Public health and university laboratories need an automated pipetting workstation for routine plate work that technicians now do by hand. Most have one crowded bench, often below a wall shelf, and buy by tender, so the price must suit a small laboratory's yearly budget. Staff load plates and tips by hand and want to see and reach them from the front and both sides. The machine runs from the laboratory's own laptop over USB, indoors, for a full shift each day, and is wiped with mild detergent.

It must accept standard microplates and racks (footprint 127.76 x 85.48 mm, 8 x 12 wells at 9 mm) and common 200 µl tips. These are 56 mm long, and their mouth narrows from 5.2 to 4.7 mm over 7 mm. Pressing one on takes up to 20 N. Used tips must be dropped without being touched. An emergency stop must take power from all motors, and nothing raised may fall when power goes.

| Need | Target or limit |
|---|---|
| Volume | 300 machines a year |
| Deck | 6 positions, one for waste; every plate column in reach |
| Dosing | 8 wells at once, 10 to 200 µl |
| Error at 10 µl | 5 % at most |
| Width, with all moving parts | 650 mm |
| Depth, without plugs | 520 mm |
| Height | 750 mm |
| Mass | 35 kg, for two people to lift |
| Travel between the outermost plate columns | within 2 s |
| Gaps where moving parts pass fixed ones | 25 mm (ISO 13854, finger) |
| Supply | 230 V, 150 W |
| Selling price | €15,000 at most |

# The design

**What tips and plates ask of the axes**

Stands sit at pitches of 147 and 105 mm. The eight nozzles form a row from front to rear, so one plate column is served at a time. The outermost columns are 2 x 147 + 99 = 393 mm apart, and the X travel is 400. Y travels 170 and covers both rows.

Seating a row of tips takes 8 x 20 = 160 N. This upward push, not the few grams of liquid, sizes the structure.

With the head up, the tip ends are 184 above the bench. The highest racked tips reach 153, which leaves 31 to pass over them. Z travels 140. Legs of 27, 37 and 69, with an 8 mm riser under one plate, keep all rims of plates and racked tips between 124 and 153, so strokes stay short.

**Carrying 160 N without closing in the deck**

| Layout | At the brief's limits | Result |
|---|---|---|
| Deck slides sideways under a fixed head | 438 of stands + 393 of travel = 831 wide; limit 650 | Too wide |
| Arm held only at the rear | 160 N x 262 mm = 42 N m on two fingers 50 apart: 840 N in each | Any tilt at the root grows toward the tips |
| Arm held at the rear and by a front post | With the row at the front, the post takes up to 93 %, or 149 N | Chosen |

The post's foot reaches under the deck to a 9 mm rail that holds it both up and down. The price is a slim post that sweeps past the front edge.

The rear cabinet holds the X drive, the supply and the controller. Two fingers of the X carriage pass through slots in its front panel and carry the arm. Two 12 mm uprights carry the X beam. They are slender sideways, so the tray, chain shelf and hood screwed across them serve as bracing.

**Four slides and their margins**

X and Y use 20-tooth pulleys of 6.37 mm pitch radius. The same belt on Z would need 160 N x 6.37 mm = 1.02 N m from a 0.55 N m motor, so Z gets a screw of 4 mm lead.

| Axis | Force needed | Rated thrust | Torque at rated thrust | Motor's holding torque |
|---|---|---|---|---|
| X | 8.7 kg x 3 m/s² = 26 N, plus drag | 60 N | 0.38 N m | 0.8 N m |
| Y | 5 kg x 3 m/s² = 15 N, plus drag | 40 N | 0.25 N m | 0.55 N m |
| Z | 160 N | 160 N | 0.25 N m at 40 % efficiency | 0.55 N m |
| Pistons | 4 x 20 = 80 N to strip tips, plus springs and drag | 100 N | 0.06 N m at 25 % | 0.18 N m |

The moving masses are estimates.

The nozzles stand 63 from the Z screw, which takes the thrust, and the Z rail's two blocks are 40 apart: 160 x 63 / 40 = 252 N on each, against a rating of 2.84 kN. The two Y blocks each see 160 x 124 / 82 = 242 N, and 80 N sideways, against 3.72 kN; the row's middle lies 27 behind them, which adds 2.2 N m to each. Even without the post, each of the four X blocks would see only 160 x 292 / 100 / 2 = 234 N, and up to 105 N sideways, against 4.61 kN. The post is there for stiffness, not for the rails' life.

At 40 % efficiency the Z screw would hold itself, but with fresh grease or vibration it can run back. A 0.3 N m spring-applied brake on the motor holds 0.3 x 2π / 0.004 = 470 N, against about 25 N of head. Only Z has an encoder. X and Y rely on home switches and on drivers that report a stall, which serves the price.

**Dosing 10 µl with a 200 µl piston**

A 3 mm piston displaces 7.07 µl per millimetre, or 212 µl in 30 mm. A 2 mm piston would need 64 mm for 200 µl and a taller head. Five per cent of 10 µl is 0.5 µl, or 0.07 mm of stroke, so axial play must go. A squeezed O-ring under each piston's clip holds it up against a cap, while 0.3 mm of side float lets it follow its own bore.

Each piston runs in an O-ring in the acetal block. The stroke goes on for 3 mm of blow-out and 7 mm of ejection. The four middle sleeves stand 1 mm lower, so the tips break loose in two groups. All eight at once could take 160 N, above the drive's rated 100 N.

**Pieces for 300 machines a year**

| Family | Material | Process | What it asks |
|---|---|---|---|
| Deck, uprights, X beam, carriages, head plate, stands, post | 6061-T6 | Milled | Corner radii; rail seats cut in one set-up |
| Arm beam | 6063-T6 | Sawn extrusion, milled | Constant section |
| Panels, covers, tray, hanger | 5052-H32 | Laser cut, folded, some welded | One inside radius of 1.6 for all folds; the cabinet's corners are rolled |
| Cylinder block | Acetal | Milled, drilled | Guide and gland in one set-up |
| Pistons, nozzles | Stainless 303 | Turned; pistons ground | Round shapes |
| Waste bin | Acrylic | Laser cut, cemented | Flat walls |
| Boards | FR4 | Etched, reflowed | Plugs on one face |

A €50,000 casting tool would add €167 to each machine in the first year, so the price aim favours milling and sheet. Only the arm's section needs a die of its own. X and Y also share pulley size, idler and belt clamp.

Rails, motors, belts, bearings, drag chain, 24 V supply, fan and stop station are bought.

**Cables through three moving links**

One drag chain of 38 mm radius carries three round cables and two flat ones to a board under the X carriage. The arm's own cables plug in there, so either half can be replaced. The flat pair rolls in a loop of about 19 mm radius inside the arm, and a single flat cable rolls at about 17 mm in the Z housing. No hoses are needed, as the dosing air stays inside the head.

The stop station's two contacts each drop one of two relays in series, which cuts motor power and closes the brake. The fan is fed from ahead of the same relays and keeps its power after a stop, so its feed must move behind them.

**Building it, and reaching the belt again**

1. Fit foot rail, uprights, X beam, rails and belt to the deck.
2. Fit X carriage, chain, electrics and stands.
3. Add the finished arm, the post and the Z unit.
4. Leak-test the piston unit on a clean bench, then mount the head.
5. Slide on the front panel, then close the hood.

The panel's slots run out at the right. With the hood off, and the guard that is still to come, it is drawn 23 mm forward and slides off to the left with the arm in place. Belt, chain and arm board are then open.

**Check against the brief**

Sizes and mass leave out the guard that is asked for below.

| Target | Verdict |
|---|---|
| 300 a year | Tooling suits it, with one special tool, the extrusion die; hours of machining and assembly have to be worked out |
| Six positions, all columns | Met: five nests and a bin; 400 travel for 393 |
| Standard footprint | Met: nests 128.3 x 86 for 127.76 x 85.48, each up to 0.5 larger by the standard |
| 10 to 200 µl, eight wells | Range met: 212 µl |
| 5 % at 10 µl | To be tested |
| Width 650 | Met: 586 swept, with screw heads and overrun; the stop station stands loose and isn't counted |
| Depth 520 | Met: 459 |
| Height 750 | Met: 680 with the head up |
| 35 kg | Estimated at 25 to 28 kg; to be weighed |
| 2 s across | Met by calculation: 393 / 300 + 0.1 = 1.4 s |
| Tip seating, 20 N each | Thrust met, but only just: 160 N rated, plus 25 N of head weight, for 160 N; deflection to be tested |
| Tip dropping | To be tested: 80 N plus springs and drag may reach the rated 100 N, and the piston drive must then be rated higher |
| 25 mm finger gaps | **Missed** |
| No fall without power | Met while the short Z belt and its pulleys hold; the brake acts through them. The head's 25 N load the belt with only 25 N x 4 mm / 40 mm of belt a turn = 2.5 N |
| Emergency stop | Met for all four axes by the relay circuit; **missed** for the fan until its feed is moved |
| 230 V, 150 W | The controller's 5 A fuse is rated for a load of 120 W; input to be tested |
| €15,000 | Not costed; served by processes that need almost no tooling, shared drive parts and few encoders; parts and labour must be priced before release |
| Laptop over USB | Socket and controller are drawn; the software is still to come, and to be tested with them |
| A full shift each day | Not shown: flat cables, belts, piston seals and Z nut need an endurance test, for a service life that the buyer has yet to state |
| Wiping with mild detergent | Open: what runs off the deck can reach the foot rail's bearing steel, which must be proved against rust or become stainless |

The gaps are 25 mm at the deck's edge and between arm and panel. Behind the panel, though, the carriage plate passes the slots' closed ends at 8 mm, and the brushes there don't stop a finger. The slots in the arm and the Z housing also close to 4 and 5 mm at one end of travel. The post's foot runs 4 mm below the deck and 5 mm above the bench, and arm, Z housing and head pass each other at 1.5 mm. None of these gaps may stay within a hand's reach. The slides' only seals are the wipers of their guide blocks.

Fingers must be kept out by a clear guard over the deck, down to the bench and past the slots' open ends at the right, with doors at the front and both sides whose switches drop the two stop relays. The brief's limits leave 64 mm of width, 61 of depth and 70 of height for it; its mass and price have to be worked out, and a test must show that the axes stop before a hand reaches them.

The model that follows still lacks the guard, and can't be released without it.

design.py (build123d, millimetres) builds the pieces and their assembly, and ends with product, the parts list, where each made piece names the folder of its shop programs. Part 1 of 4:

FILE: design.py
"""Open-frame pipetting workstation: six deck positions, X, Y, Z and an eight-channel piston head."""
import math
from typing import NamedTuple

from build123d import *


RIGHT, LEFT, REAR, FRONT, UP, DOWN = (1, 0, 0), (-1, 0, 0), (0, 1, 0), (0, -1, 0), (0, 0, 1), (0, 0, -1)
SHEET, PANEL_T = 1.52, 1.9  # covers; front panel and inlay
BEND_R = 1.6  # inside radius of all folds
CORNER, WIDE_CORNER = 3.5, 9  # milled inside corners

# Each link's pieces are built round that link's origin.
FRAME = Vector(0, 0, 0)  # on the bench, under the middle of the deck's front edge
ARM = Vector(160, -23, 401)  # on the arm's centre line
SLED, CAR_Y = Vector(ARM.X, 0, ARM.Z), 223  # the same line, for the X carriage
CAR = ARM + (0, CAR_Y, 0)  # the same line, in the middle of the Z housing
HEAD = Vector(33, CAR.Y, 296)  # middle of the nozzle row, at the head's floor
X_RANGE, Y_RANGE, Z_RANGE, P_RANGE = (-296, 104), (-142, 28), (-140, 0), (-40, 0)  # X leaves a finger's 25 (ISO 13854) at the post, its foot, the arm's root and the slots' ends
EJECT = 7  # last part of the piston stroke
FLAG_D = 3  # a pin, whose edge cuts the home switch's beam at the end of the range
OVERRUN = FLAG_D / 2  # on to the stop, where the pin still covers the beam
RAIL_SEAT, SEAT_PLAY, LEDGE = 1, 0.1, 2  # milled grooves that square the rails; shoulders that square the carriages on their blocks
FLAT_W, FLAT_T, FLAT_CLAMP, FLAT_CLAMP_HOLES = 11, 0.6, (23, 8, 4.5), 8.5  # the trunk: two flat cables on each other
RIBBON_T, PAD_T, PAD_ROOM = FLAT_T / 2, 3, 2.6  # a clamp's foam pad is squeezed by a quarter on one flat cable, and by a third on two
RIBBON_TURN_R = 3  # the head's flat cable folds to the rear and turns back into its socket, which brings core 1 to pin 1
FLAT_LIFT, FLAT_SLOT = FLAT_T / 2, (14, 4)  # its middle above the face that it lies on; slots that it passes

# Deck
HALF_W, DEPTH = 285, 420
DECK_Z0, DECK_Z1, DECK_CORNER = 17, 32, 10
EAR_X, NOTCH = 254, 19  # the front edge is set back between two ears
FEET = [(-264, 21), (264, 21), (-260, 370), (260, 370)]
FOOT_D, FOOT_TIP_D, FOOT_H, FOOT_SEAT = 38, 32, 20, 5.6
DECK_SKIN = 5  # over the pockets
DECK_CELLS_X, DECK_CELLS_Y = [(-272, -145), (-135, -5), (5, 135), (145, 272)], [(76, 109), (127, 214), (232, 320)]
DECK_REAR_CELLS, DECK_REAR_Y = [(-140, -10), (10, 140)], (330, 408)
FOOT_RAIL_X, FOOT_RAIL_Y, FOOT_RAIL_Z, FOOT_RAIL_L, FOOT_GROOVE = 6, 36, 23, 450, 24

# Cabinet
FACE_Y, RIM_Y, RIM_BOTTOM, CABINET_TOP, CABINET_R, SEAM = 322, 336, 20, 495, 24, 0.3
FACE_SLOTS_X, FACE_SLOTS_Z, FACE_BACK = -187, [(434.5, 452.5), (382, 405.5)], FACE_Y + PANEL_T
RIM_NOTCH_Y = 367  # the slots run out through the right side, so that nothing shears there and the panel slides off past the arm
BRUSH, BRUSH_X, SIDE_BRUSH_Y, BRUSH_PARTING = (10, 4, 1.5, 3), (-192, 283), (329, 356), (40, 10)  # strip brushes screen the slots: bristles, back, thickness, tips off the middle
INNER_REAR = DEPTH - SHEET
STIFFENER_X, STIFFENER_Z, STIFFENER_T = (-215, 283), (412.5, 424.5), 4.76  # behind the strip between the slots
STRIP_STAY, STRIP_STAY_X, STRIP_STAY_SEAT = (30, 8, 10), 273, 9  # a standoff holds the strip's free end: length, stud and thread
RIB_HALF, RIB_REAR, RIB_SCREWS_X = 180, 370, (-150, 0, 150)
SILL_HALF, SILL_REAR, SILL_SCREW_X, SILL_SCREW_Y, PANEL_DRAW = 270, 350, 260, 343, 23  # the panel is drawn forward until its sill clears the uprights
UPRIGHT_X, UPRIGHT_T, UPRIGHT_TOE, UPRIGHT_FRONT, UPRIGHT_TOP = 200, 12, 330, 358, 484
UPRIGHT_KNEES, UPRIGHT_WINDOW_Y, UPRIGHT_WINDOWS_Z = (60, 140), (374, 402), [(66, 226), (262, 332)]
TRAY_Y, TRAY_Z, TRAY_EARS_Z, TRAY_LIP, TRAY_LIP_HALF = 415, (50, 250), (62, 238), 15, 190
TRAY_FACE = TRAY_Y - SHEET
PSU_AT, INLET_AT, FAN_AT, USB_AT, EARTH_AT = (-10, 108), (-155, 92), (150, 100), (-100, 200), (-155, 145)  # x, z
CONTROLLER_AT, CONTROLLER, CONTROLLER_LIFT = (-40, 295), (220, 78), 8  # on the chain shelf's wall, facing the intake vents
STOP_AT, STOP_LEAD = Vector(326, 462, 0), (6, 1500)  # the stop station lies by, on its lead; at work it stands at the user's hand, in front of all axes
STOP_BOX, STOP_COLLAR, STOP_HEAD, STOP_TRAVEL = (68, 27, 53, 2.5), (29.5, 11, 22), (40, 19, 92, 18), 5  # side, seam, top, wall; d, height, neck; d, height, top, stem
STOP_GLAND, STOP_SOCKET, STOP_PLUG = (20, 25, 27), (16, 20, 4, 15), (12, 8.5, 20, 55)  # thread, flats, length; thread, flange, its height, tail; thread, its length, grip, length
STOP_SOCKET_AT, STOP_PINS = (20, 215), 1.95  # x, z; IEC 61076-2-101, M12 A-coded
HOOD_EARTH_AT, FRONT_EARTH_X, TERMINAL_T, WASHER_M3 = (-175, 268), -240, 0.8, (7, 3.2, 0.5)
HOOD_LEAD_COIL = (15, 2)  # radius, turns: spare earth lead, so that the hood comes off and stays earthed
STUD, LOCK_WASHER = (4, 15), (8, 4.3, 0.5)  # earth studs and their serrated washers
VENT, VENT_PITCH, INTAKE_AT, INTAKE_COUNT = (4, 56), 8, (-90, 300), 18
CONTROLLER_PLUGS = {"stop": (-92, 31), "lamp": (-76, 31), "Y home": (-64, 31), "Y motor": (-14, 31), "X motor": (18, 31), "X home": (90, 31), "USB": (100, 5),
                    "signal": (-105, 6), "power": (-90, 6), "fan": (-102, -18), "supply": (-88, -30)}
SUPPLY_POLES, XH_PITCH = {"VIN": 2.54, "GND": -2.54}, 2.5  # the pins of the 24 V plug, along the controller's x from the plug's middle
Z_PLUGS = {"signal": (-16.5, -20), "power": (-16.5, -7), "flat": (-16.5, 6), "motor": (18, 15.5), "brake": (21, 4), "encoder": (21, -6), "home": (21, -17)}
ARM_PLUGS = {"Y motor": (-17.5, 18.5), "Y home": (-6.5, 18.5), "lamp": (2.5, 18.5), "signal": (20, 20), "power": (20, 7)}  # the arm's; the chain's mirror them below
HEAD_PLUGS = {"flat": (-21, 0), "motor": (-9, 16), "home": (10, -17)}
PLUG_H, SIDE_PLUG_H, FLAT_MOUTH = 10, 4.5, (4, 2.6)  # where cables leave their plugs
CLINCH_D, CLINCH_NUT = 4.2, (6.3, 1.5, 0.9)  # hole for a self-clinching standoff or nut; the nut's d, height and shank
BOARD_T, BOARD_RIM = 1.6, 4  # the mounting holes lie BOARD_RIM inside the edges

# X axis, all
BEAM_X, BEAM_Y, BEAM_Z, BEAM_CHAMFER = (-280, 279), (357, 370), (348, 488), 12
BEAM_WINDOWS_X, BEAM_WINDOW_Z, BEAM_SKIN, BEAM_CABLE_X = [(-187, -70), (-56, 61), (75, 189)], (386, 450), 2, (-186, -168)
X_AXIS_Z, X_RAIL_SPAN, X_RAIL_X, X_RAIL_L, X_RAIL_SEAT = 418, 100, -8, 520, 358
X_RAILS_Z = [X_AXIS_Z - X_RAIL_SPAN / 2, X_AXIS_Z + X_RAIL_SPAN / 2]
X_MOTOR_X, X_MOTOR_Y, X_IDLER_X, X_BELT_Y = -250, 365, 230, 350
X_TENSIONER, X_TENSIONER_BOSS, X_TENSION = (26, 44, 6), (14, 12), 3
X_BLOCKS_X, X_CLAMP_X, X_FLAG = (-106, -40), -70, (-76, -3)  # from the arm's origin
X_PLATE_X, X_PLATE_Y, X_PLATE_Z, X_BELT_GROOVE = (-124, 12), (332, 342), (-51, 85), (7, 35)
X_LAND, X_BUFFERS_Z, X_BUFFER_GROOVE = (-73, -8), (43, 80), (49.5, 4.5)  # the left buffer runs in a groove (top, depth); the right one stands above the slots
X_PLATE_STEP, X_STAY_NOTCH = (54, 70), (2, 11, 23)  # z where the plate's corner falls back; x0, z0, z1
UPPER_FINGER, LOWER_FINGER, CABLE_WINDOW = (-24, 12, 36, 49), (-24, 12, -17, 2), (-3, 9.5, -15, -1)  # x0, x1, z0, z1; the cables pass the front panel inside the lower finger
X_CHAIN, X_CHAIN_R, X_CHAIN_Y, X_CHAIN_FLOOR = (25, 14), 38, 339.5, 154  # width, height
X_CHAIN_FIXED, X_CHAIN_BEND, X_CHAIN_END, X_BRACKET_L = -2, -74, 94, 30
X_CHAIN_TOP = X_CHAIN_FLOOR + 2 * X_CHAIN_R + X_CHAIN[1]
CHAIN_HOLES, CHAIN_TAB, CHAIN_PLAY = (4, 12), (16, 2.8), 0.15  # from the fixed end; length and thickness of the end brackets
SHELF_HALF, SHELF_FRONT, SHELF_TOP, SHELF_FACE = 226, 326, 343, UPRIGHT_FRONT - SHEET
GROMMET, GROMMET_AT, SHELF_CLAMP_X = (20, 15, 25, 2), (100, X_CHAIN_FLOOR + 30), 30  # hole, bore, flange d and thickness; x, z
HANGER_RIGHT, HANGER_Y, HANGER_TOP_X, HANGER_CLAMP_Z = 15, 352.5, (-48, -6), -142  # it hangs under the carriage, with the chain's end and the arm board
ARM_BOARD_SIZE, ARM_BOARD_HOLES, ARM_BOARD_AT = (60, 50), [(-26, 0), (8.5, 0)], (-20, -101)
HANGER_CLAMP_X = ARM_BOARD_AT[0] + ARM_PLUGS["signal"][0]

# GT2 belts, 9 wide, on pulleys of 20 teeth
BELT_PITCH, BELT_W, BELT_BACK, BELT_LAND, BELT_TOOTH, TEETH = 2, 9, 0.376, 0.254, 0.7, 20
PULLEY_R = TEETH * BELT_PITCH / (2 * math.pi)
PULLEY_D, PULLEY_HUB, PULLEY_FACE, IDLER_W = 16, 7, 10, 12
PULLEY_MID, PULLEY_L, SHAFT_FLAT = PULLEY_HUB + 1 + PULLEY_FACE / 2, PULLEY_HUB + PULLEY_FACE + 2, 0.5
CLAMP_L, CLAMP_BACK, CLAMP_FRONT, CLAMP_BASE = 28, 16 - PULLEY_R, 4.4, 7
CLAMP_SLIT, CLAMP_TOOTH_D, CLAMP_TOOTH_Y, CLAMP_TEETH, CLAMP_DEEP = (-0.41, 0.29), 1.4, 0.35, 13, 9.5
CLAMP_BASE_HOLES, CLAMP_SIDE_HOLES = (10, -5), (4.5, -3.7)
CLAMP_LEAD_IN, KEEPER_Y, KEEPER = 1, -3.5, (9, 3.2, 0.8)  # a wide washer keeps the Y belt in its slit; the X beam does so for the X belt

# Arm
ARM_HALF_W, ARM_HALF_H, ARM_Y0, ARM_Y1, ROOT_T = 26, 58, -2, 320, 10
FINGER_Y = FACE_Y - 2  # here the carriage's fingers meet two pads of the root, which hold the arm a finger's gap off the panel
ARM_SLOT_Y, ARM_SLOT_Z, ARM_SLOT_H = (40, ARM_Y1 + 10), 43, 12  # the slots run out at the rear, so the cover slides off past the carriage
ARM_INNER_H, ARM_BEAM_END = ARM_HALF_H - SHEET, ARM_Y1 - ROOT_T
RAIL_WALL, ARM_WALL, BAY_HALF, WEB, PORT_WALL = (-4, 3), 22, 27, 3, 4.5  # the arm's extrusion
INNER_PORTS, OUTER_PORTS, DOWEL_PORTS = [(2, -31), (2, 31)], [(20.5, -50.5), (20.5, 50.5)], [(22, -31), (22, 31)]
ROOT_POCKETS, ROOT_SKIN = [(-3, 17, -16, 1), (9, 17, -16, 40), (-20.5, 8.5, -50, -37)], 1  # for all cables, the lamp's lead and the Y motor's plug
Y_PLUG_Z, FLAT_ROOM = (-49, -37), (236, 23.5)  # the rail wall is notched for that plug; front and floor of the trunk's way past the motor
Y_RAIL_X, Y_RAIL_Z, Y_RAIL_Y, Y_RAIL_L, Y_BLOCK_Y = RAIL_WALL[0] + RAIL_SEAT, 41, 138, 222, 196
Y_MOTOR_Y, Y_MOTOR_Z, Y_IDLER_Y, Y_BELT_Z, Y_MOTOR_ROOM, Y_SHELF_T = 273, -2, 13, 16, (248, 300), 8
Y_TENSIONER, Y_TENSION, Y_CLAMP_Y = (-6, 20, 10), 2, 189  # left face, length, height
Y_PLATE_X, Y_PLATE_Y, Y_PLATE_HALF, Y_RIB_Y, Y_RIB_H = (-21, -16), (168, 218), 54.3, (186, 218), 9
Y_WING, Y_FLAG_Y = (262, 10.5), 275  # rear and lower edge of the carriage's wing; its tongue cuts the home switch's beam 1 before the rear end of the range
FLAT_Z, FLAT_FIXED_Y, FLAT_MOVING_Y, FLAT_LOOP_Y = -8.5, 136, 192, 112  # the trunk stands on edge and rolls in a loop between two clamps

# Post
POST_Y0, POST_HALF_W, POST_NECK, POST_FLARE, POST_BOTTOM = -14, 18, -80, (-340, -362), -388
RECESS_HALF, RECESS_TOP, RECESS_SHOULDER, RECESS_TIP, RECESS_DEEP, RECESS_R, WINDOW_BOTTOM = 15, 53, -77, -93, 3, 2.5, 17
LAMP_AT, PUSH_OUT = (8, 44), (3, -70)  # x, z; d and z of the hole through which the inlay is pushed off
POST_FOOT_T, POST_FOOT_X, POST_FOOT_PAD, POST_FOOT_KNEE, POST_FOOT_HEEL = 8, -58, 13, 23, 30  # a flat plate, cranked to the left to keep a finger's gap to the deck's rubber foot

# Z housing
Z_LEFT, Z_RIGHT, Z_BAY_RIGHT, Z_HALF = -83.5, -27.5, 19, 43
Z_BOTTOM, Z_BAY_BOTTOM, Z_TOP = -164, 66, 209
Z_SLOT_Y, Z_SLOT_Z, Z_COVER_SCREWS_Z = (10, 36.5), (-144, 106), (-152, -73, 6, 85)
Z_INNER = Z_HALF - SHEET
Z_FACE, Z_DECK, Z_FOOT_T = -35.5, (153, 169), 8  # rail face, top plate, foot
Z_FOOT_TOP, FLAT_Y, FLAT_CLAMP_Z = Z_BOTTOM + 1 + Z_FOOT_T, 29.5, 60
Z_RAIL_X, Z_RAIL_Z, Z_RAIL_L, Z_BLOCKS_Z, Z_BUFFER_Y = Z_FACE + RAIL_SEAT, -28, 240, (21, 61), -20
Z_SCREW_X, Z_MOTOR_X, Z_MOTOR_Z, Z_LEAD, Z_TENSION = -64, -5, 165, 4, 1
Z_SPACER, Z_PULLEY_Z, Z_THREAD_END = (9, 6.1, 1), 173, 172.8  # the pulley sits on the nut and keeps it from backing off
Z_CARRIAGE_Z, Z_CARRIAGE_HALF, Z_CARRIAGE_T, Z_RIB_Y, Z_RIB_Z, Z_BRIDGE = (1, 81), 32, 6, (14, 22), (1, 74), (-78, 8)
RIBBON_X, RIBBON_Y, RIBBON_CLAMPS_Z, RIBBON_LOOP_Z = -70, 28.5, (20, 86), 0  # the head's flat cable rolls between the Z plate and a fin of the carriage, from clamp to clamp
Z_FIN, Z_TAB, Z_FIN_R = (4, 36, 68), (10, 16.5, 40, 80, 91), 5.5  # thickness, rear, top; thickness, front, rear, bottom, top
Z_FLAG, Z_WINDOW = (-27, 72), (-37, -22, 96, 136)
SMALL_BOARD, SMALL_BOARD_LIFT, HEAD_BOARD_AT = (54, 44), 6, (0, 285)
Z_BOARD_SIZE, Z_BOARD_HOLES, Z_BOARD_AT = (54, 50), [(4, -21), (4, 21), (-23, 21)], (FLAT_Y + Z_PLUGS["flat"][0], 120)  # the board's x points to the front

# Head
HEAD_LEFT, HEAD_RIGHT, HEAD_HALF, HEAD_TOP, HEAD_SLOPE = -28, 42, 65, 384, 13
HEAD_CHAMFER, HEAD_CHAMFER_ANGLE, HEAD_LIP = 19, 30, 13  # along y
HEAD_FACE, HEAD_PLATE_HALF, HEAD_PLATE_TOP = 34, 61.5, 365
HEAD_POCKETS = [(-48, 48, 12, 50), (-48, 48, 216, 262), (-48, 48, 314, 356)]
HEAD_CABLE_AT, CABLE_BUSH = (RIBBON_Y, 203), (12, 10, 14, 1)  # y, z; bush: hole, bore, flange d and thickness
CHANNELS, WELL_PITCH = 8, 9
CHANNELS_Y = [(k - (CHANNELS - 1) / 2) * WELL_PITCH for k in range(CHANNELS)]
BLOCK_HALF, BLOCK_H, RETAINER_T, REGISTER, FLOOR_LEDGE = (12.5, 48), 66, 8, 1, 1.5  # cylinder block
INSERT = (4, 6)  # the block hangs on brass inserts, which the screws draw against the retainer
PISTON_D, PISTON_Z, CYLINDER_D, PISTON_GUIDE = 3, (57, 135), 3.3, (3.1, 28)  # the top of each bore guides its piston: d, depth
SEAL, SEAL_GLAND, SEAL_LEAD_IN = (2.8, 1.5), (5.5, 1.7), 0.3  # O-rings, squeezed 15 % between piston and gland, which they then fill in height
PISTON_HEAD, CLIP_T, CLIP_GROOVE, PISTON_CLIP, ROD_CLIP = 1.5, 0.6, 0.7, (6, 2.3), (7, 3.2)  # DIN 6799 clips: outside, groove
PISTON_FLOAT, CUSHION = 0.3, 0.85  # the pistons float sideways in the bar; a squeezed O-ring holds each up against the cap
PISTON_CLIP_Z = PISTON_Z[1] - PISTON_HEAD - CLIP_T
BAR_X, BAR_HALF, BAR_T, P_FLAG_Y, CAP_HALF, CAP_TOP = (-6, 21), 47, 10, -27, 38, PISTON_Z[1] + 5
P_RAIL_X = HEAD_FACE + RAIL_SEAT
P_CARRIAGE_X, P_CARRIAGE_HALF, P_CARRIAGE_TOP, P_ARM_T, P_SPINE = (-9, 25), 12.5, 195, 8, 6
P_RAIL_Z, P_RAIL_L, P_SHELF_Z, P_SHELF_HALF, P_LEAD, P_SCREW_END = 145, 100, (P_CARRIAGE_TOP + OVERRUN, 206.5), 20, 1, 144.5
P_BLOCK_Z = (CAP_TOP + P_CARRIAGE_TOP) / 2
ROD_D, ROD_Y, ROD_CLIP_Z, SPRING_SEAT, SPRING = 4, 42, BLOCK_H + 16, BLOCK_H, (6, 0.6, 20)  # spring: outside, wire, free length
SPRING_TURNS, ROD_GUIDE = 8, 33
ROD_TOP = PISTON_Z[1] - BAR_T + P_RANGE[0] + EJECT
EJECTOR_HALF, EJECTOR_T, EJECTOR_STEP = (8, 48), 5, 1
SLEEVE_D, SLEEVE_BORE, SLEEVE_L, COLLAR_D, COLLAR_L, SPIGOT_D, SPIGOT_L = 7.4, 5.7, 49, 8.4, 11, 7.55, 4.8
SPIGOT_HOLE, BEAD_D, BEAD_Z, BEAD_ROOM = 7.5, 7.8, 3.85, 8  # the spigot's barb
NOZZLE_D, NOZZLE_BORE, NOZZLE_SEAT, NOZZLE_THREAD, NOZZLE_GROOVE = 5.5, 1.5, 6.5, 9, (3.9, 3, 1.5)  # groove: d, from, width
NOZZLE_RELIEF, ROD_RELIEF = 1.5, 1.1  # behind the threads
KEY_SOCKET, KEY_PILOT = (2, 2), 2.5  # across flats and depth of the hexagon by which nozzles and rods are screwed in; depth of its pilot hole
TIP_TOP, TIP_L, TIP_MOUTH, TIP_THROAT, TIP_GRIP = -56, 56, 5.2, 4.7, 7  # the cone of a 200 ul tip
TIP_PLAY, TIP_SPARE = 0.04, 1.5  # the steel cone only steadies a tip; cone above it for tips that go further
TIP_SEALS, TIP_SEAL_BORE, TIP_GROOVE = [(3.3, TIP_TOP - 3.6), (3.4, TIP_TOP - 1.6)], 3.2, 1.3  # two O-rings hold and seal it: d and z of their grooves; bore; width

# Stands and labware
PLATE, PLATE_R, NEST_POCKET = (127.76, 85.48), 3.2, (128.3, 86)  # ANSI/SLAS 1-2004 footprint
COLUMNS_X, ROWS_Y = (-210, -63, 84), (118, 223)
STAND, STAND_R, BASE_T, BASE_WINDOW = (144, 98), 4, 6, (34, 50)
WAIST_HALF, WAIST_DEEP = 46, 5  # base and nest are set back between their corners
NEST_T, NEST_FLOOR, NEST_WINDOW, LEAD_IN = 18, 7, (96, 56), 0.8
NEST_RELIEF = (7, 2)  # d, and how far inside each corner: any corner radius of the standard goes in
LEG_X, LEG_T, LEG_HALF, LEG_WAIST, LEG_FLANGE, LEG_SLOPE = 59, 12, 40, 20, 5, 5
LOW, MIDDLE, TALL = 27, 37, 69  # legs
LEG_EYES = (4.5, 14, LOW / 2)  # two holes through each waist: d, y, z
STANDS = [(COLUMNS_X[0], ROWS_Y[0], LOW), (COLUMNS_X[1], ROWS_Y[0], LOW), (COLUMNS_X[0], ROWS_Y[1], MIDDLE), (COLUMNS_X[1], ROWS_Y[1], MIDDLE), (COLUMNS_X[2], ROWS_Y[1], TALL)]
BASES = [Vector(x, y, DECK_Z1) for x, y, _ in STANDS]
NESTS = [Vector(x, y, DECK_Z1 + BASE_T + leg) for x, y, leg in STANDS]
RACK_H, RACKED_TIP_RISE, DEEP_PLATE_H, MIDI_PLATE_H, RISER_T = 60, 11, 44, 33, 8
BIN_AT, BIN, BIN_WALL, BIN_FLOOR = Vector(122, ROWS_Y[0] - 1, DECK_Z1), (208, 90, 108), 3, 6
BIN_HOLES, BIN_HOLE_D, BIN_HOLES_AT, BIN_TOP_HOLE = (33, 10, 2, 5), 5, (-18, 52), 30  # pitches and counts in the right wall
BIN_PIN, BIN_PIN_SHANK, BIN_PLAY = (8, 3, 4, 10), (4, 5), 0.3  # tapered pins round the bin: d, straight height, d at the tip, height
BIN_PINS_X, BIN_PINS_Y = (size / 2 + BIN_PLAY + BIN_PIN[0] / 2 for size in BIN[:2])
BIN_PINS = [BIN_AT + (x, y, 0) for x, y in [(x, y) for x in (-70, 70) for y in (-BIN_PINS_Y, BIN_PINS_Y)] + [(-BIN_PINS_X, 0), (BIN_PINS_X, 0)]]

# Miniature profile rails: rail width, height, hole pitch, counterbore depth; block top, gap, width, length, steel length, holes along, across, thread depth
GUIDE_15, GUIDE_12 = (15, 10, 40, 4.5, 16, 4, 32, 42.1, 26.7, 20, 25, 4), (12, 8, 25, 4.5, 13, 3, 27, 34.7, 21.7, 15, 20, 3.5)
GUIDE_12_LONG, GUIDE_9_LONG = (12, 8, 25, 4.5, 13, 3, 27, 45.4, 32.4, 20, 20, 3.5), (9, 6.5, 20, 3.5, 10, 2, 20, 39.9, 29.9, 16, 15, 3)
# Steppers: flange, length, hole square, pilot, pilot height, shaft, shaft length
NEMA_23, NEMA_17, NEMA_14 = (56.4, 45, 47.14, 38.1, 1.6, 6.35, 21), (42.3, 48, 31, 22, 2, 5, 24), (35.2, 34, 26, 22, 2, 5, P_SHELF_Z[1] - P_SCREW_END)
BRAKE_L, ENCODER_L = 30, 16
BEARING_626, BEARING_685, F626_FLANGE = (6, 19, 6, 10.2), (5, 11, 5, 6.9), (22, 1.5)  # bore, outside, width, inner ring
Z_NUT, P_NUT = (10.2, 15, 22, 3.5, 8, 4), (8, 13, 20, 3, 7.5, 2)  # body, length, flange, its thickness, radius and number of holes
SENSOR, SENSOR_HOLES, SENSOR_BASE, SENSOR_SLOT = (25.4, 6.4, 11), 9.5, 3, 5  # slotted optical switch, whose beam lies 3 under the tips
BUFFER_D, BUFFER_L, BUFFER_THREAD, BUFFER_STUD = 10, 18, 5, 6  # they reach past the guide blocks and stop the carriages
PSU, PSU_HOLES, FAN, FAN_HOLES, FAN_FLANGE = (159, 97, 30), (58.5, 38.5), (60, 25, 57), 25, 4
INLET_CUT, INLET_HOLES, USB_CUT, USB_HOLES = (27.5, 47.5), 20, (13, 12), 14.5  # IEC 60320 C14; USB type B

PITCH = {3: 0.5, 4: 0.7, 5: 0.8, 6: 1, 12: 1, 16: 1}
CORE = {3: 2.5, 4: 3.3, 5: 4.2, 6: 5}
CLEARANCE = {3: 3.4, 4: 4.5, 5: 5.5, 6: 6.6}
COUNTERBORE = {3: 6.2, 4: 8, 5: 9.5, 6: 11}
CAP_HEAD = {3: 5.5, 4: 7, 5: 8.5, 6: 10}
KEY = {3: 2.5, 4: 3, 5: 4, 6: 5}
NUT = {3: (5.5, 2.4), 4: (7, 3.2), 6: (10, 3), 16: (19, 3)}  # across flats, height
STANDARD = {"Cap": "ISO4762", "Button": "ISO7380", "Countersunk": "ISO10642"}
PRESS, SLIP, BEARING_FIT = -0.02, 0.02, -0.01  # holes for dowels, seats for bearings


def both(size):
    return -size, size


def square(u, v=None):
    return [(a, b) for a in both(u) for b in both(u if v is None else v)]


def rail_holes(guide, length):
    count = int((length - 10) // guide[2]) + 1
    return [(k - (count - 1) / 2) * guide[2] for k in range(count)]


def block_holes(guide):
    return square(guide[9] / 2, guide[10] / 2)


def board_holes(size):
    corners = square(size[0] / 2 - BOARD_RIM, size[1] / 2 - BOARD_RIM)
    return corners + [(0, v) for v in both(size[1] / 2 - BOARD_RIM) if size[0] > 150]


class Screws(NamedTuple):
    """Like screws that hold one piece: the heads bear at seats and face way; grip lies between head and thread."""
    head: str
    d: int
    length: float
    grip: float
    way: tuple
    seats: list
    origins: tuple = (FRAME,)
    body: str = "frame"

    def points(self, origin=None):
        if origin is None:
            return [Vector(p) for p in self.seats]
        return [o + Vector(p) - origin for o in self.origins for p in self.seats]

    @property
    def piece(self):
        return f"Dowel {self.d}x{self.length}" if self.head == "Dowel" else f"{self.head} screw M{self.d}x{self.length}"


def dowels(d, length, proud, way, mouths, origins=(FRAME,), body="frame"):
    """Dowels that stand proud of the face at mouths."""
    return Screws("Dowel", d, length, proud, way, [tuple(Vector(p) + Vector(way) * proud) for p in mouths], origins, body)


ON_ARM, ON_CAR, ON_HEAD = dict(origins=(ARM,), body="arm"), dict(origins=(CAR,), body="carriage"), dict(origins=(HEAD,), body="head")
ON_SLED, LIFTED, ON_PISTONS = dict(origins=(SLED,), body="arm"), dict(origins=(CAR,), body="head"), dict(origins=(HEAD,), body="pistons")

FOOT_SCREWS = Screws("Cap", 6, 16, FOOT_SEAT, DOWN, [(x, y, FOOT_H - FOOT_SEAT) for x, y in FEET])
FOOT_RAIL_SCREWS = Screws("Cap", 3, 8, 3, DOWN, [(FOOT_RAIL_X + u, FOOT_RAIL_Y, FOOT_RAIL_Z - 3) for u in rail_holes(GUIDE_9_LONG, FOOT_RAIL_L)])
UPRIGHTS = tuple(Vector(x, 0, 0) for x in both(UPRIGHT_X))
UPRIGHT_SCREWS = Screws("Cap", 6, 20, 8.5, DOWN, [(0, y, DECK_Z1 - 8.5) for y in (342, 400)], UPRIGHTS)
UPRIGHT_DOWELS = dowels(4, 10, 5, UP, [(0, y, DECK_Z1) for y in (358, 384)], UPRIGHTS)
BEAM_SCREWS = Screws("Cap", 6, 16, 6.5, FRONT, [(0, BEAM_Y[1] - 6.5, X_AXIS_Z + w) for w in both(26)], UPRIGHTS)
BEAM_DOWELS = dowels(4, 10, 5, FRONT, [(0, BEAM_Y[1], X_AXIS_Z)], UPRIGHTS)
X_RAIL_SCREWS = Screws("Cap", 3, 12, 5.5, FRONT, [(X_RAIL_X + u, X_RAIL_SEAT - 5.5, z) for z in X_RAILS_Z for u in rail_holes(GUIDE_15, X_RAIL_L)])
X_MOTOR_SCREWS = Screws("Cap", 5, 12, 5, REAR, [(X_MOTOR_X + u, X_MOTOR_Y + 5, X_AXIS_Z + w) for u, w in square(NEMA_23[2] / 2)])
X_TENSION_SCREWS = Screws("Cap", 4, 16, X_TENSIONER[2], REAR, [(X_IDLER_X, BEAM_Y[1] + X_TENSIONER[2], X_AXIS_Z + w) for w in both(15)])
X_IDLER_SCREW = Screws("Button", 4, 20, IDLER_W, FRONT, [(X_IDLER_X, X_BELT_Y - IDLER_W / 2, X_AXIS_Z)])
X_HOME = Vector(ARM.X + X_RANGE[0] + X_FLAG[0] - FLAG_D / 2, BEAM_Y[0], ARM.Z + X_FLAG[1])
X_SENSOR_SCREWS = Screws("Cap", 3, 8, SENSOR_BASE, FRONT, [(X_HOME.X, X_HOME.Y - SENSOR_BASE, X_HOME.Z + w) for w in both(SENSOR_HOLES)])
X_BUFFERS = [(ARM.X + X_RANGE[k] + X_LAND[k] + side * (OVERRUN + BUFFER_D / 2), BEAM_Y[0], ARM.Z + X_BUFFERS_Z[k]) for k, side in enumerate(both(1))]
X_BLOCK_SCREWS = Screws("Cap", 3, 10, 6.5, FRONT, [(x + u, X_PLATE_Y[1] - 6.5, z - ARM.Z + w) for x in X_BLOCKS_X for z in X_RAILS_Z for u, w in block_holes(GUIDE_15)], **ON_SLED)
X_CLAMP = Vector(X_CLAMP_X, X_BELT_Y - BELT_W / 2, X_AXIS_Z + PULLEY_R - ARM.Z)
X_CLAMP_SCREWS = Screws("Cap", 3, 12, 6.5, FRONT, [(X_CLAMP_X + u, X_PLATE_Y[0], X_CLAMP.Z - CLAMP_BASE_HOLES[1]) for u in both(CLAMP_BASE_HOLES[0])], **ON_SLED)
X_FLAG_PIN = dowels(FLAG_D, 16, 9.5, REAR, [(X_FLAG[0], X_PLATE_Y[1], X_FLAG[1])], **ON_SLED)
X_END_Z = X_CHAIN_TOP + CHAIN_PLAY - ARM.Z
HANGER_BOTTOM, HANGER_FACE = X_END_Z + CHAIN_TAB[1], HANGER_Y - SHEET
HANGER_SCREWS = Screws("Button", 3, 8, SHEET, DOWN, [(x, sum(X_PLATE_Y) / 2, X_PLATE_Z[0] - SHEET) for x in (HANGER_TOP_X[0] + 8, HANGER_TOP_X[1] - 8)], **ON_SLED)
X_BRACKET_SCREWS = Screws("Countersunk", 3, 10, CHAIN_TAB[1] + SHEET, DOWN, [(X_CHAIN_END - ARM.X - u, X_CHAIN_Y, X_END_Z) for u in (5, X_BRACKET_L - 5)], **ON_SLED)
HANGER_FLAT_SCREWS = Screws("Button", 3, 8, FLAT_CLAMP[2] + SHEET, FRONT, [(HANGER_CLAMP_X + u, HANGER_FACE - FLAT_CLAMP[2], HANGER_CLAMP_Z) for u in both(FLAT_CLAMP_HOLES)], **ON_SLED)
ARM_BOARD_SCREWS = Screws("Button", 3, 6, BOARD_T, FRONT, [(ARM_BOARD_AT[0] + u, HANGER_Y - CONTROLLER_LIFT - BOARD_T, ARM_BOARD_AT[1] + w) for u, w in ARM_BOARD_HOLES], **ON_SLED)
SHELF_FLAT_SCREWS = Screws("Button", 3, 8, FLAT_CLAMP[2] + SHEET, UP, [(SHELF_CLAMP_X, X_CHAIN_Y + v, X_CHAIN_FLOOR + FLAT_CLAMP[2]) for v in both(FLAT_CLAMP_HOLES)])
SHELF_SCREWS = Screws("Button", 4, 8, SHEET, FRONT, [(0, SHELF_FACE, z) for z in (X_CHAIN_FLOOR + 12, SHELF_TOP - 12)], UPRIGHTS)
X_CHAIN_SCREWS = Screws("Countersunk", 3, 10, CHAIN_TAB[1] + SHEET, UP, [(X_CHAIN_FIXED - u, X_CHAIN_Y, X_CHAIN_FLOOR + CHAIN_TAB[1]) for u in CHAIN_HOLES])
TRAY_SCREWS = Screws("Button", 4, 8, SHEET, REAR, [(0, TRAY_Y, z) for z in (TRAY_EARS_Z[0] + 12, TRAY_EARS_Z[1] - 12)], UPRIGHTS)
PSU_SCREWS = Screws("Button", 3, 4, SHEET + WASHER_M3[2], REAR, [(PSU_AT[0] + u, TRAY_Y + WASHER_M3[2], PSU_AT[1] + w) for u, w in square(*PSU_HOLES)])  # the supply takes 2 mm of screw at most
FAN_SCREWS = Screws("Button", 4, 10, SHEET + FAN_FLANGE, REAR, [(FAN_AT[0] + u, TRAY_Y, FAN_AT[1] + w) for u, w in square(FAN_HOLES)])
INLET_SCREWS = Screws("Countersunk", 3, 10, 3 + SHEET, REAR, [(INLET_AT[0] + u, TRAY_Y + 3, INLET_AT[1]) for u in both(INLET_HOLES)])
FRONT_EARTH_GRIP = SHEET + TERMINAL_T + 2 * LOCK_WASHER[2]
FRONT_EARTH_SCREW = Screws("Button", 4, 10, FRONT_EARTH_GRIP, UP, [(FRONT_EARTH_X, SILL_SCREW_Y, DECK_Z1 + FRONT_EARTH_GRIP)])  # the coat is masked under the earth terminals
USB_SCREWS = Screws("Button", 3, 6, SHEET, REAR, [(USB_AT[0] + u, TRAY_Y, USB_AT[1]) for u in both(USB_HOLES)])
CONTROLLER_Y = SHELF_FACE + CONTROLLER_LIFT
CONTROLLER_SCREWS = Screws("Button", 3, 6, BOARD_T, REAR, [(CONTROLLER_AT[0] - u, CONTROLLER_Y + BOARD_T, CONTROLLER_AT[1] + w) for u, w in board_holes(CONTROLLER)])
SILL_SCREWS = Screws("Button", 4, 8, SHEET, UP, [(x, SILL_SCREW_Y, DECK_Z1 + SHEET) for x in both(SILL_SCREW_X)])
STRIP_SCREW = Screws("Button", 4, 12, PANEL_T + STIFFENER_T, FRONT, [(STRIP_STAY_X, FACE_Y, X_AXIS_Z)])
STRIP_STAY_FOOT = Vector(STRIP_STAY_X, FACE_BACK + STIFFENER_T + STRIP_STAY[0], X_AXIS_Z)
RIB_SCREWS = Screws("Button", 4, 8, SHEET, UP, [(x, RIB_REAR - 6.5, BEAM_Z[1] + SHEET) for x in RIB_SCREWS_X])
HOOD_SCREWS = Screws("Button", 4, 8, SHEET, REAR, [(0, DEPTH, z) for z in (44, 270, 470)], UPRIGHTS)

FINGER_Z = [(finger[2] + finger[3]) / 2 for finger in (UPPER_FINGER, LOWER_FINGER)]
FINGER_SCREWS = Screws("Cap", 5, 20, X_PLATE_Y[0] - FINGER_Y, REAR, [(x, X_PLATE_Y[0], FINGER_Z[k]) for x, k in ((-18, 0), (5, 0), (-18, 1))], **ON_SLED)
FINGER_DOWELS = dowels(4, 10, 5, FRONT, [(-7.5, FINGER_Y, z) for z in FINGER_Z], **ON_SLED)
ROOT_SCREWS = Screws("Cap", 4, 12, 5.5, REAR, [(x, ARM_BEAM_END + 5.5, z) for x, z in INNER_PORTS + OUTER_PORTS], **ON_ARM)
ROOT_DOWELS, POST_DOWELS = (dowels(3, 10, 5, way, [(x, y, z) for x, z in DOWEL_PORTS], **ON_ARM) for way, y in ((REAR, ARM_BEAM_END), (FRONT, ARM_Y0)))
Y_RAIL_SCREWS = Screws("Cap", 3, 8, 3.5, LEFT, [(Y_RAIL_X - 3.5, Y_RAIL_Y + v, z) for z in both(Y_RAIL_Z) for v in rail_holes(GUIDE_12, Y_RAIL_L)], **ON_ARM)
Y_SHELF_SCREWS = Screws("Button", 4, 10, ARM_HALF_W - ARM_WALL, RIGHT, [(ARM_HALF_W, Y_MOTOR_Y + v, Y_MOTOR_Z + Y_SHELF_T / 2) for v in both(8)], **ON_ARM)
Y_MOTOR_SCREWS = Screws("Cap", 3, 8, 4.5, UP, [(u, Y_MOTOR_Y + v, Y_MOTOR_Z + 4.5) for u, v in square(NEMA_17[2] / 2)], **ON_ARM)
Y_TENSIONER_TOP = Y_BELT_Z - IDLER_W / 2
Y_TENSION_SCREWS = Screws("Button", 4, 10, ARM_HALF_W - ARM_WALL, RIGHT, [(ARM_HALF_W, Y_IDLER_Y + v, Y_TENSIONER_TOP - Y_TENSIONER[2] / 2) for v in both(5.5)], **ON_ARM)
Y_IDLER_SCREW = Screws("Button", 4, 20, IDLER_W, UP, [(0, Y_IDLER_Y, Y_BELT_Z + IDLER_W / 2)], **ON_ARM)
Y_HOME = Vector(sum(Y_PLATE_X) / 2, ARM_BEAM_END, Y_WING[1] + FLAG_D / 2)
Y_SENSOR_SCREWS = Screws("Cap", 3, 8, SENSOR_BASE, FRONT, [(Y_HOME.X, Y_HOME.Y - SENSOR_BASE, Y_HOME.Z + w) for w in both(SENSOR_HOLES)], **ON_ARM)
Y_BUFFERS = [(Y_RAIL_X, edge + end + side * (OVERRUN + BUFFER_D / 2), Y_RAIL_Z) for edge, end, side in zip((Y_PLATE_Y[0], Y_WING[0]), Y_RANGE, both(1))]
WALL_FLAT_SCREWS = Screws("Button", 3, 8, FLAT_CLAMP[2], LEFT, [(ARM_WALL - FLAT_CLAMP[2], FLAT_FIXED_Y, FLAT_Z + w) for w in both(FLAT_CLAMP_HOLES)], **ON_ARM)
ARM_COVER_TOP_SCREWS, ARM_COVER_BOTTOM_SCREWS = (Screws("Button", 3, 6, SHEET, way, [(OUTER_PORTS[0][0], y, way[2] * ARM_HALF_H) for y in (30, 130, 230)], **ON_ARM) for way in (UP, DOWN))
ARM_COVER_SIDE_SCREWS = Screws("Button", 3, 6, SHEET, LEFT, [(-ARM_HALF_W, ARM_Y1 - ROOT_T / 2, z) for z in both(31)], **ON_ARM)
POST_SCREWS = Screws("Cap", 4, 12, 4.5, FRONT, [(x, ARM_Y0 - 4.5, z) for x, z in INNER_PORTS], **ON_ARM)
POST_FOOT_SCREWS = Screws("Countersunk", 4, 16, POST_FOOT_T, DOWN, [(x, (POST_Y0 + ARM_Y0) / 2, POST_BOTTOM - POST_FOOT_T) for x in both(16)], **ON_ARM)
FOOT_BLOCK_SCREWS = Screws("Cap", 3, 6, 3.5, DOWN, [(POST_FOOT_X + u, FOOT_RAIL_Y + v, POST_BOTTOM - 3.5) for u, v in block_holes(GUIDE_9_LONG)], **ON_SLED)

IN_ARM = dict(origins=(ARM,), body="carriage")
Y_BLOCK_SCREWS = Screws("Button", 3, 8, 5, LEFT, [(Y_PLATE_X[0], Y_BLOCK_Y + v, z + w) for z in both(Y_RAIL_Z) for v, w in block_holes(GUIDE_12_LONG)], **IN_ARM)
Y_CLAMP = Vector(-PULLEY_R, Y_CLAMP_Y, Y_BELT_Z - BELT_W / 2)
Y_CLAMP_SCREWS = Screws("Button", 3, 8, 5, LEFT, [(Y_PLATE_X[0], Y_CLAMP_Y + v, Y_CLAMP.Z + CLAMP_SIDE_HOLES[1]) for v in both(CLAMP_SIDE_HOLES[0])], **IN_ARM)
KEEPER_SCREW = Screws("Button", 3, 6, KEEPER[2], UP, [Y_CLAMP + (KEEPER_Y, 0, CLAMP_DEEP + KEEPER[2])], **IN_ARM)
Y_FLAT_SCREWS = Screws("Button", 3, 8, FLAT_CLAMP[2], RIGHT, [(Y_PLATE_X[1] + FLAT_CLAMP[2], FLAT_MOVING_Y, FLAT_Z + w) for w in both(FLAT_CLAMP_HOLES)], **IN_ARM)
Z_FLAT_SCREWS = Screws("Button", 3, 8, FLAT_CLAMP[2], LEFT, [(Z_FACE - FLAT_CLAMP[2], FLAT_Y + v, FLAT_CLAMP_Z) for v in both(FLAT_CLAMP_HOLES)], **ON_CAR)
FIXED_RIBBON_SCREWS = Screws("Button", 3, 8, FLAT_CLAMP[2], LEFT, [(Z_FACE - FLAT_CLAMP[2], RIBBON_Y + v, RIBBON_CLAMPS_Z[0]) for v in both(FLAT_CLAMP_HOLES)], **ON_CAR)
Z_PLATE_SCREWS = Screws("Cap", 4, 12, 3.5, LEFT, [(Z_RIGHT - 3.5, y, z) for y in (-31, -19) for z in both(ARM_SLOT_Z)], **ON_CAR)
Z_PLATE_DOWELS = dowels(4, 10, 5, LEFT, [(Z_RIGHT, -10, z) for z in both(ARM_SLOT_Z)], **ON_CAR)
Z_RAIL_SCREWS = Screws("Cap", 3, 10, 3.5, LEFT, [(Z_RAIL_X - 3.5, 0, Z_RAIL_Z + w) for w in rail_holes(GUIDE_12, Z_RAIL_L)], **ON_CAR)
Z_HOME = Vector(Z_FACE, Z_FLAG[0], Z_FLAG[1] + FLAG_D / 2)
Z_SENSOR_SCREWS = Screws("Cap", 3, 8, SENSOR_BASE, LEFT, [(Z_FACE - SENSOR_BASE, Z_HOME.Y + v, Z_HOME.Z) for v in both(SENSOR_HOLES)], **ON_CAR)
Z_BUFFERS = [(Z_FACE, Z_BUFFER_Y, edge + end + side * (OVERRUN + BUFFER_D / 2)) for edge, end, side in zip(Z_CARRIAGE_Z, Z_RANGE, both(1))]
Z_BOARD_SCREWS = Screws("Button", 3, 6, BOARD_T, LEFT, [(Z_FACE - SMALL_BOARD_LIFT - BOARD_T, Z_BOARD_AT[0] - v, Z_BOARD_AT[1] + w) for v, w in Z_BOARD_HOLES], **ON_CAR)
Z_FOOT_SCREWS = Screws("Countersunk", 4, 16, Z_RIGHT - Z_FACE, RIGHT, [(Z_RIGHT, y, Z_FOOT_TOP - Z_FOOT_T / 2) for y in both(26)], **ON_CAR)
Z_TOP_SCREWS = Screws("Cap", 4, 20, 11.5, UP, [((Z_RIGHT + Z_FACE) / 2, y, Z_DECK[0] + 11.5) for y in both(24)], **ON_CAR)
Z_TOP_DOWELS = dowels(4, 10, 5, UP, [((Z_RIGHT + Z_FACE) / 2, y, Z_DECK[0]) for y in both(35)], **ON_CAR)
Z_MOTOR_SCREWS = Screws("Cap", 3, 8, Z_DECK[1] - Z_MOTOR_Z, UP, [(Z_MOTOR_X + u, v, Z_DECK[1]) for u, v in square(NEMA_17[2] / 2)], **ON_CAR)
Z_LID_SCREWS = Screws("Button", 3, 6, SHEET, RIGHT, [(Z_BAY_RIGHT, y, sum(Z_DECK) / 2) for y in both(32)], **ON_CAR)
Z_COVER_FRONT_SCREWS, Z_COVER_REAR_SCREWS = (Screws("Button", 3, 6, SHEET, way, [((Z_RIGHT + Z_FACE) / 2 - 0.5, way[1] * Z_HALF, z) for z in Z_COVER_SCREWS_Z], **ON_CAR) for way in (FRONT, REAR))

Z_CARRIAGE_BACK = Z_RAIL_X - GUIDE_12[4]
Z_BLOCK_SCREWS = Screws("Cap", 3, 6, 2.8, LEFT, [(Z_CARRIAGE_BACK - 2.8, v, z + w) for z in Z_BLOCKS_Z for w, v in block_holes(GUIDE_12)], **LIFTED)
Z_NUT_SCREWS = Screws("Cap", 3, 10, 3.5, UP, [(Z_SCREW_X, v, Z_CARRIAGE_Z[1] + 3.5) for v in both(Z_NUT[4])], **LIFTED)
MOVING_RIBBON_SCREWS = Screws("Button", 3, 8, FLAT_CLAMP[2], LEFT, [(RIBBON_X - FLAT_CLAMP[2], RIBBON_Y + v, RIBBON_CLAMPS_Z[1]) for v in both(FLAT_CLAMP_HOLES)], **LIFTED)
Z_FLAG_PIN = dowels(FLAG_D, 12, 7, RIGHT, [(Z_CARRIAGE_BACK, *Z_FLAG)], **LIFTED)
Z_RIB_END = HEAD.X + HEAD_RIGHT - CAR.X
HEAD_SCREWS = Screws("Cap", 4, 12, 3.5, LEFT, [(Z_RIB_END - 3.5, y, z) for y in both(sum(Z_RIB_Y) / 2) for z in (44, 68)], **LIFTED)
HEAD_DOWELS = dowels(4, 10, 5, LEFT, [(Z_RIB_END, y, 56) for y in both(sum(Z_RIB_Y) / 2)], **LIFTED)
P_RAIL_SCREWS = Screws("Cap", 3, 8, 3, LEFT, [(P_RAIL_X - 3, 0, P_RAIL_Z + w) for w in rail_holes(GUIDE_9_LONG, P_RAIL_L)], **ON_HEAD)
P_HOME = Vector(HEAD_FACE, P_FLAG_Y, PISTON_Z[1] - BAR_T / 2 + FLAG_D / 2)
P_SENSOR_SCREWS = Screws("Cap", 3, 8, SENSOR_BASE, LEFT, [(HEAD_FACE - SENSOR_BASE, P_HOME.Y + v, P_HOME.Z) for v in both(SENSOR_HOLES)], **ON_HEAD)
HEAD_BOARD_SCREWS = Screws("Button", 3, 6, BOARD_T, LEFT, [(HEAD_FACE - SMALL_BOARD_LIFT - BOARD_T, HEAD_BOARD_AT[0] + v, HEAD_BOARD_AT[1] + w) for v, w in board_holes(SMALL_BOARD)], **ON_HEAD)
RETAINER_SCREWS = Screws("Button", 4, 12, 4.5, RIGHT, [(HEAD_FACE + REGISTER + 4.5, y, BLOCK_H + RETAINER_T / 2) for y in (-36, 0, 36)], **ON_HEAD)
RETAINER_DOWEL = dowels(3, 10, 5, RIGHT, [(HEAD_FACE + REGISTER, 2 * WELL_PITCH, BLOCK_H + RETAINER_T / 2)], **ON_HEAD)
CYLINDER_SCREWS = Screws("Cap", 3, 12, RETAINER_T, UP, [(x, y, BLOCK_H + RETAINER_T) for x, y in square(8, 3 * WELL_PITCH)], **ON_HEAD)
CYLINDER_DOWELS = dowels(3, 10, 5, DOWN, [(8, y, BLOCK_H) for y in both(2 * WELL_PITCH)], **ON_HEAD)
P_SHELF_SCREWS = Screws("Button", 4, 12, 4.5, RIGHT, [(P_RAIL_X + 4.5, y, sum(P_SHELF_Z) / 2) for y in both(12)], **ON_HEAD)
P_MOTOR_SCREWS = Screws("Cap", 3, 8, 4.5, DOWN, [(u, v, P_SHELF_Z[1] - 4.5) for u, v in square(NEMA_14[2] / 2)], **ON_HEAD)
FLOOR_SCREWS = Screws("Button", 3, 6, SHEET, DOWN, [((HEAD_FACE + HEAD_RIGHT) / 2 - 0.5, y, 0) for y in both(30)], **ON_HEAD)
HEAD_COVER_SCREWS = Screws("Button", 3, 6, SHEET, RIGHT, [(HEAD_RIGHT, y, z) for y in both(HEAD_HALF - 9) for z in (20, 200, 350)], **ON_HEAD)

P_BLOCK_SCREWS = Screws("Cap", 3, 6, 3.3, LEFT, [(P_CARRIAGE_X[1] - 3.3, v, P_BLOCK_Z + w) for w, v in block_holes(GUIDE_9_LONG)], **ON_PISTONS)
BAR_SCREWS = Screws("Cap", 3, 16, 10.5, DOWN, [(11, y, CAP_TOP - 10.5) for y in both(6.5)], **ON_PISTONS)
BAR_DOWELS = dowels(3, 16, 9, UP, [(17, y, PISTON_Z[1]) for y in both(9)], **ON_PISTONS)
CAP_SCREWS = Screws("Cap", 3, 10, CAP_TOP - PISTON_Z[1], UP, [(7, y, CAP_TOP) for y in both(3 * WELL_PITCH)], **ON_PISTONS)
P_NUT_SCREWS = Screws("Cap", 3, 8, 3, UP, [(0, y, P_CARRIAGE_TOP + 3) for y in both(P_NUT[4])], **ON_PISTONS)
P_FLAG_PIN = dowels(FLAG_D, 16, 8.5, RIGHT, [(BAR_X[1], P_FLAG_Y, PISTON_Z[1] - BAR_T / 2)], **ON_PISTONS)

LEG_HOLES = square(LEG_X, 13)
BASE_SCREWS = Screws("Countersunk", 4, 12, BASE_T, UP, [(x, 0, BASE_T) for x in both(26)], tuple(BASES))
BASE_DOWELS = dowels(4, 10, 5, UP, [(x, 0, 0) for x in both(42)], tuple(BASES))
LEG_SCREWS = Screws("Countersunk", 4, 12, BASE_T, DOWN, [(x, y, 0) for x, y in LEG_HOLES], tuple(BASES))
NEST_SCREWS = Screws("Countersunk", 4, 12, NEST_FLOOR, UP, [(x, y, NEST_FLOOR) for x, y in LEG_HOLES], tuple(NESTS))

FASTENINGS = [group for group in list(globals().values()) if isinstance(group, Screws)]


# Features

ADD, CUT = Mode.ADD, Mode.SUBTRACT
BASE = (Align.CENTER, Align.CENTER, Align.MIN)


def about(middle, size):
    return middle - size / 2, middle + size / 2


def mirrored(half):
    """A whole outline from its right half, which runs upward."""
    return half + [(-u, *rest) for u, *rest in reversed(half) if u]


def quartered(quarter):
    """A whole outline from its upper right quarter, which runs anticlockwise."""
    return mirrored([(u, -v, *r) for u, v, *r in reversed(quarter)] + quarter)


def block(x, y, z, mode=ADD):
    with Locations((min(x), min(y), min(z))):
        Box(*[max(span) - min(span) for span in (x, y, z)], align=Align.MIN, mode=mode)


def prism(axis, corners, span, mode=ADD):
    """An outline (u, v, corner radius), extruded along an axis from one end of span to the other."""
    plane, way = {"X": (Plane.YZ.offset(min(span)), RIGHT), "Y": (Plane.XZ.offset(-min(span)), REAR), "Z": (Plane.XY.offset(min(span)), UP)}[axis]
    with BuildSketch(plane) as outline:
        Polygon(*[corner[:2] for corner in corners], align=None)
        for u, v, *radius in corners:
            if any(radius):
                fillet(outline.vertices().sort_by_distance((u, v, 0))[0], *radius)
    extrude(outline.sketch, amount=max(span) - min(span), dir=way, mode=mode)


def pad(axis, u, v, span, radius=0, mode=ADD):
    prism(axis, [(u[a], v[b], radius) for a, b in ((0, 0), (1, 0), (1, 1), (0, 1))], span, mode)


def pocket(axis, u, v, span, radius=CORNER):
    pad(axis, u, v, span, radius, CUT)


def folded(axis, path, span, radius=BEND_R):
    """Sheet that lies to the left of path, with a bend at each corner."""
    ways = [(Vector(b) - Vector(a)).normalized() for a, b in zip(path, path[1:])]
    face, back = [], []
    for point, before, after in zip(path, ways[:1] + ways, ways + ways[-1:]):
        mitre = (before + after) * (SHEET / (1 + before.dot(after)))
        turn = before.cross(after).Z
        radii = (0, 0) if abs(turn) < 1e-6 else (radius + SHEET, radius) if turn > 0 else (radius, radius + SHEET)
        face.append((*point, radii[0]))
        back.append((point[0] - mitre.Y, point[1] + mitre.X, radii[1]))
    prism(axis, face + back[::-1], span)


def turned(outline, mode=ADD):
    """An outline (diameter, z), revolved about z."""
    with BuildSketch(Plane.XZ) as section:
        Polygon(*[(d / 2, z) for d, z in outline], align=None)
    revolve(section.sketch, Axis.Z, mode=mode)


def ring(outside, inside, span, mode=ADD):
    turned([(inside, span[0]), (outside, span[0]), (outside, span[1]), (inside, span[1])], mode)


def hexagon(across, span, mode=ADD):
    with BuildSketch(Plane.XY.offset(span[0])) as outline:
        RegularPolygon(across / 2, 6, major_radius=False)
    extrude(outline.sketch, amount=span[1] - span[0], mode=mode)


def facing(points, way):
    return Locations(*[Plane(origin=point, z_dir=way).location for point in points])


def bore(mouths, way, d, depth, lead_in=0):
    """Holes from mouths in the direction way."""
    with facing(mouths, way):
        Cylinder(d / 2, depth, align=BASE, mode=CUT)
        if lead_in:
            Cone(d / 2 + lead_in, d / 2, lead_in, align=BASE, mode=CUT)


def slots(mouths, way, along, d, travel, depth):
    with BuildSketch(*[Plane(origin=mouth, x_dir=along, z_dir=way) for mouth in mouths]) as outline:
        SlotCenterToCenter(2 * travel, d)
    extrude(outline.sketch, amount=depth, dir=way, mode=CUT)


def thread(mouths, way, d, engaged, through=0):
    """Tapped holes: through a wall, or blind with room for the screw's tip and for the tap."""
    depth = through or math.ceil(2 * (engaged + 1.5 * PITCH[d] + 0.1)) / 2
    bore(mouths, way, d, depth)
    if not through:
        bore(mouths, way, CORE[d], depth + math.ceil(3 * PITCH[d] + 0.2) / 2)


def mouths(group, origin=None):
    return [point - Vector(group.way) * group.grip for point in group.points(origin)]


def tap(*groups, origin=None, through=0):
    """The threads that these screws go into."""
    for group in groups:
        thread(mouths(group, origin), -Vector(group.way), group.d, group.length - group.grip, through)


def clear(*groups, origin=None, sunk=0):
    """The holes that these screws pass through, counterbored if their heads are sunk."""
    for group in groups:
        seats, way = group.points(origin), Vector(group.way)
        bore(seats, -way, CLEARANCE[group.d], group.grip, (2.24 * group.d + 0.2 - CLEARANCE[group.d]) / 2 if group.head == "Countersunk" else 0)
        if sunk:
            bore(seats, way, COUNTERBORE[group.d], sunk)


def ream(*groups, origin=None, fit=PRESS, through=0):
    """The holes that these dowels are pressed into, or that slip over them."""
    for group in groups:
        way, depth = (-Vector(group.way), group.length - group.grip) if fit == PRESS else (group.way, group.grip)
        bore(mouths(group, origin), way, group.d + fit, through or depth + 1.5, 0.3)


# Deck and cabinet

def make_deck():
    thick, inner = DECK_Z1 - DECK_Z0, HALF_W - SHEET - 0.2
    with BuildPart() as deck:
        prism("Z", mirrored([(EAR_X - NOTCH, NOTCH, WIDE_CORNER), (EAR_X, 0, 4), (HALF_W, 0, DECK_CORNER), (HALF_W, RIM_Y - 8), (inner, RIM_Y - 3, WIDE_CORNER), (inner, INNER_REAR - 0.2, 2)]), (DECK_Z0, DECK_Z1))
        for x, y in [(x, y) for x in DECK_CELLS_X for y in DECK_CELLS_Y] + [(x, DECK_REAR_Y) for x in DECK_REAR_CELLS]:
            pocket("Z", x, y, (DECK_Z0, DECK_Z1 - DECK_SKIN), WIDE_CORNER)
        pocket("Z", about(FOOT_RAIL_X, FOOT_RAIL_L + 2 * WIDE_CORNER), about(FOOT_RAIL_Y, FOOT_GROOVE), (DECK_Z0, FOOT_RAIL_Z), WIDE_CORNER)
        bore([(x, y, DECK_Z0) for x, y in FEET], UP, FOOT_D + 0.4, FOOT_H - DECK_Z0)
        tap(FOOT_SCREWS, through=DECK_Z1 - FOOT_H)
        tap(FOOT_RAIL_SCREWS)
        tap(BASE_SCREWS, SILL_SCREWS, FRONT_EARTH_SCREW, origin=FRAME, through=thick)
        clear(UPRIGHT_SCREWS, origin=FRAME, sunk=thick)
        ream(UPRIGHT_DOWELS, BASE_DOWELS, origin=FRAME, through=thick)
        bore(BIN_PINS, DOWN, BIN_PIN_SHANK[0] + PRESS, BIN_PIN_SHANK[1] + 1.5, 0.3)
    return deck.part


def make_upright():
    step, recess = BEAM_Z[0] - 4, (TRAY_EARS_Z[0] - 6, TRAY_EARS_Z[1] + 6)
    with BuildPart() as upright:
        prism("X", [(UPRIGHT_TOE, DECK_Z1), (INNER_REAR, DECK_Z1), (INNER_REAR, recess[0]), (TRAY_FACE, recess[0], CORNER), (TRAY_FACE, recess[1], CORNER), (INNER_REAR, recess[1]),
                    (INNER_REAR, UPRIGHT_TOP), (BEAM_Y[1], UPRIGHT_TOP), (BEAM_Y[1], step, CORNER), (UPRIGHT_FRONT, step), (UPRIGHT_FRONT, UPRIGHT_KNEES[1], 30), (UPRIGHT_TOE, UPRIGHT_KNEES[0])], both(UPRIGHT_T / 2))
        for z in UPRIGHT_WINDOWS_Z:
            pocket("X", UPRIGHT_WINDOW_Y, z, both(UPRIGHT_T), WIDE_CORNER)
        tap(UPRIGHT_SCREWS, BEAM_SCREWS, SHELF_SCREWS, TRAY_SCREWS, HOOD_SCREWS)
        ream(BEAM_DOWELS)
        ream(UPRIGHT_DOWELS, fit=SLIP)
    return upright.part
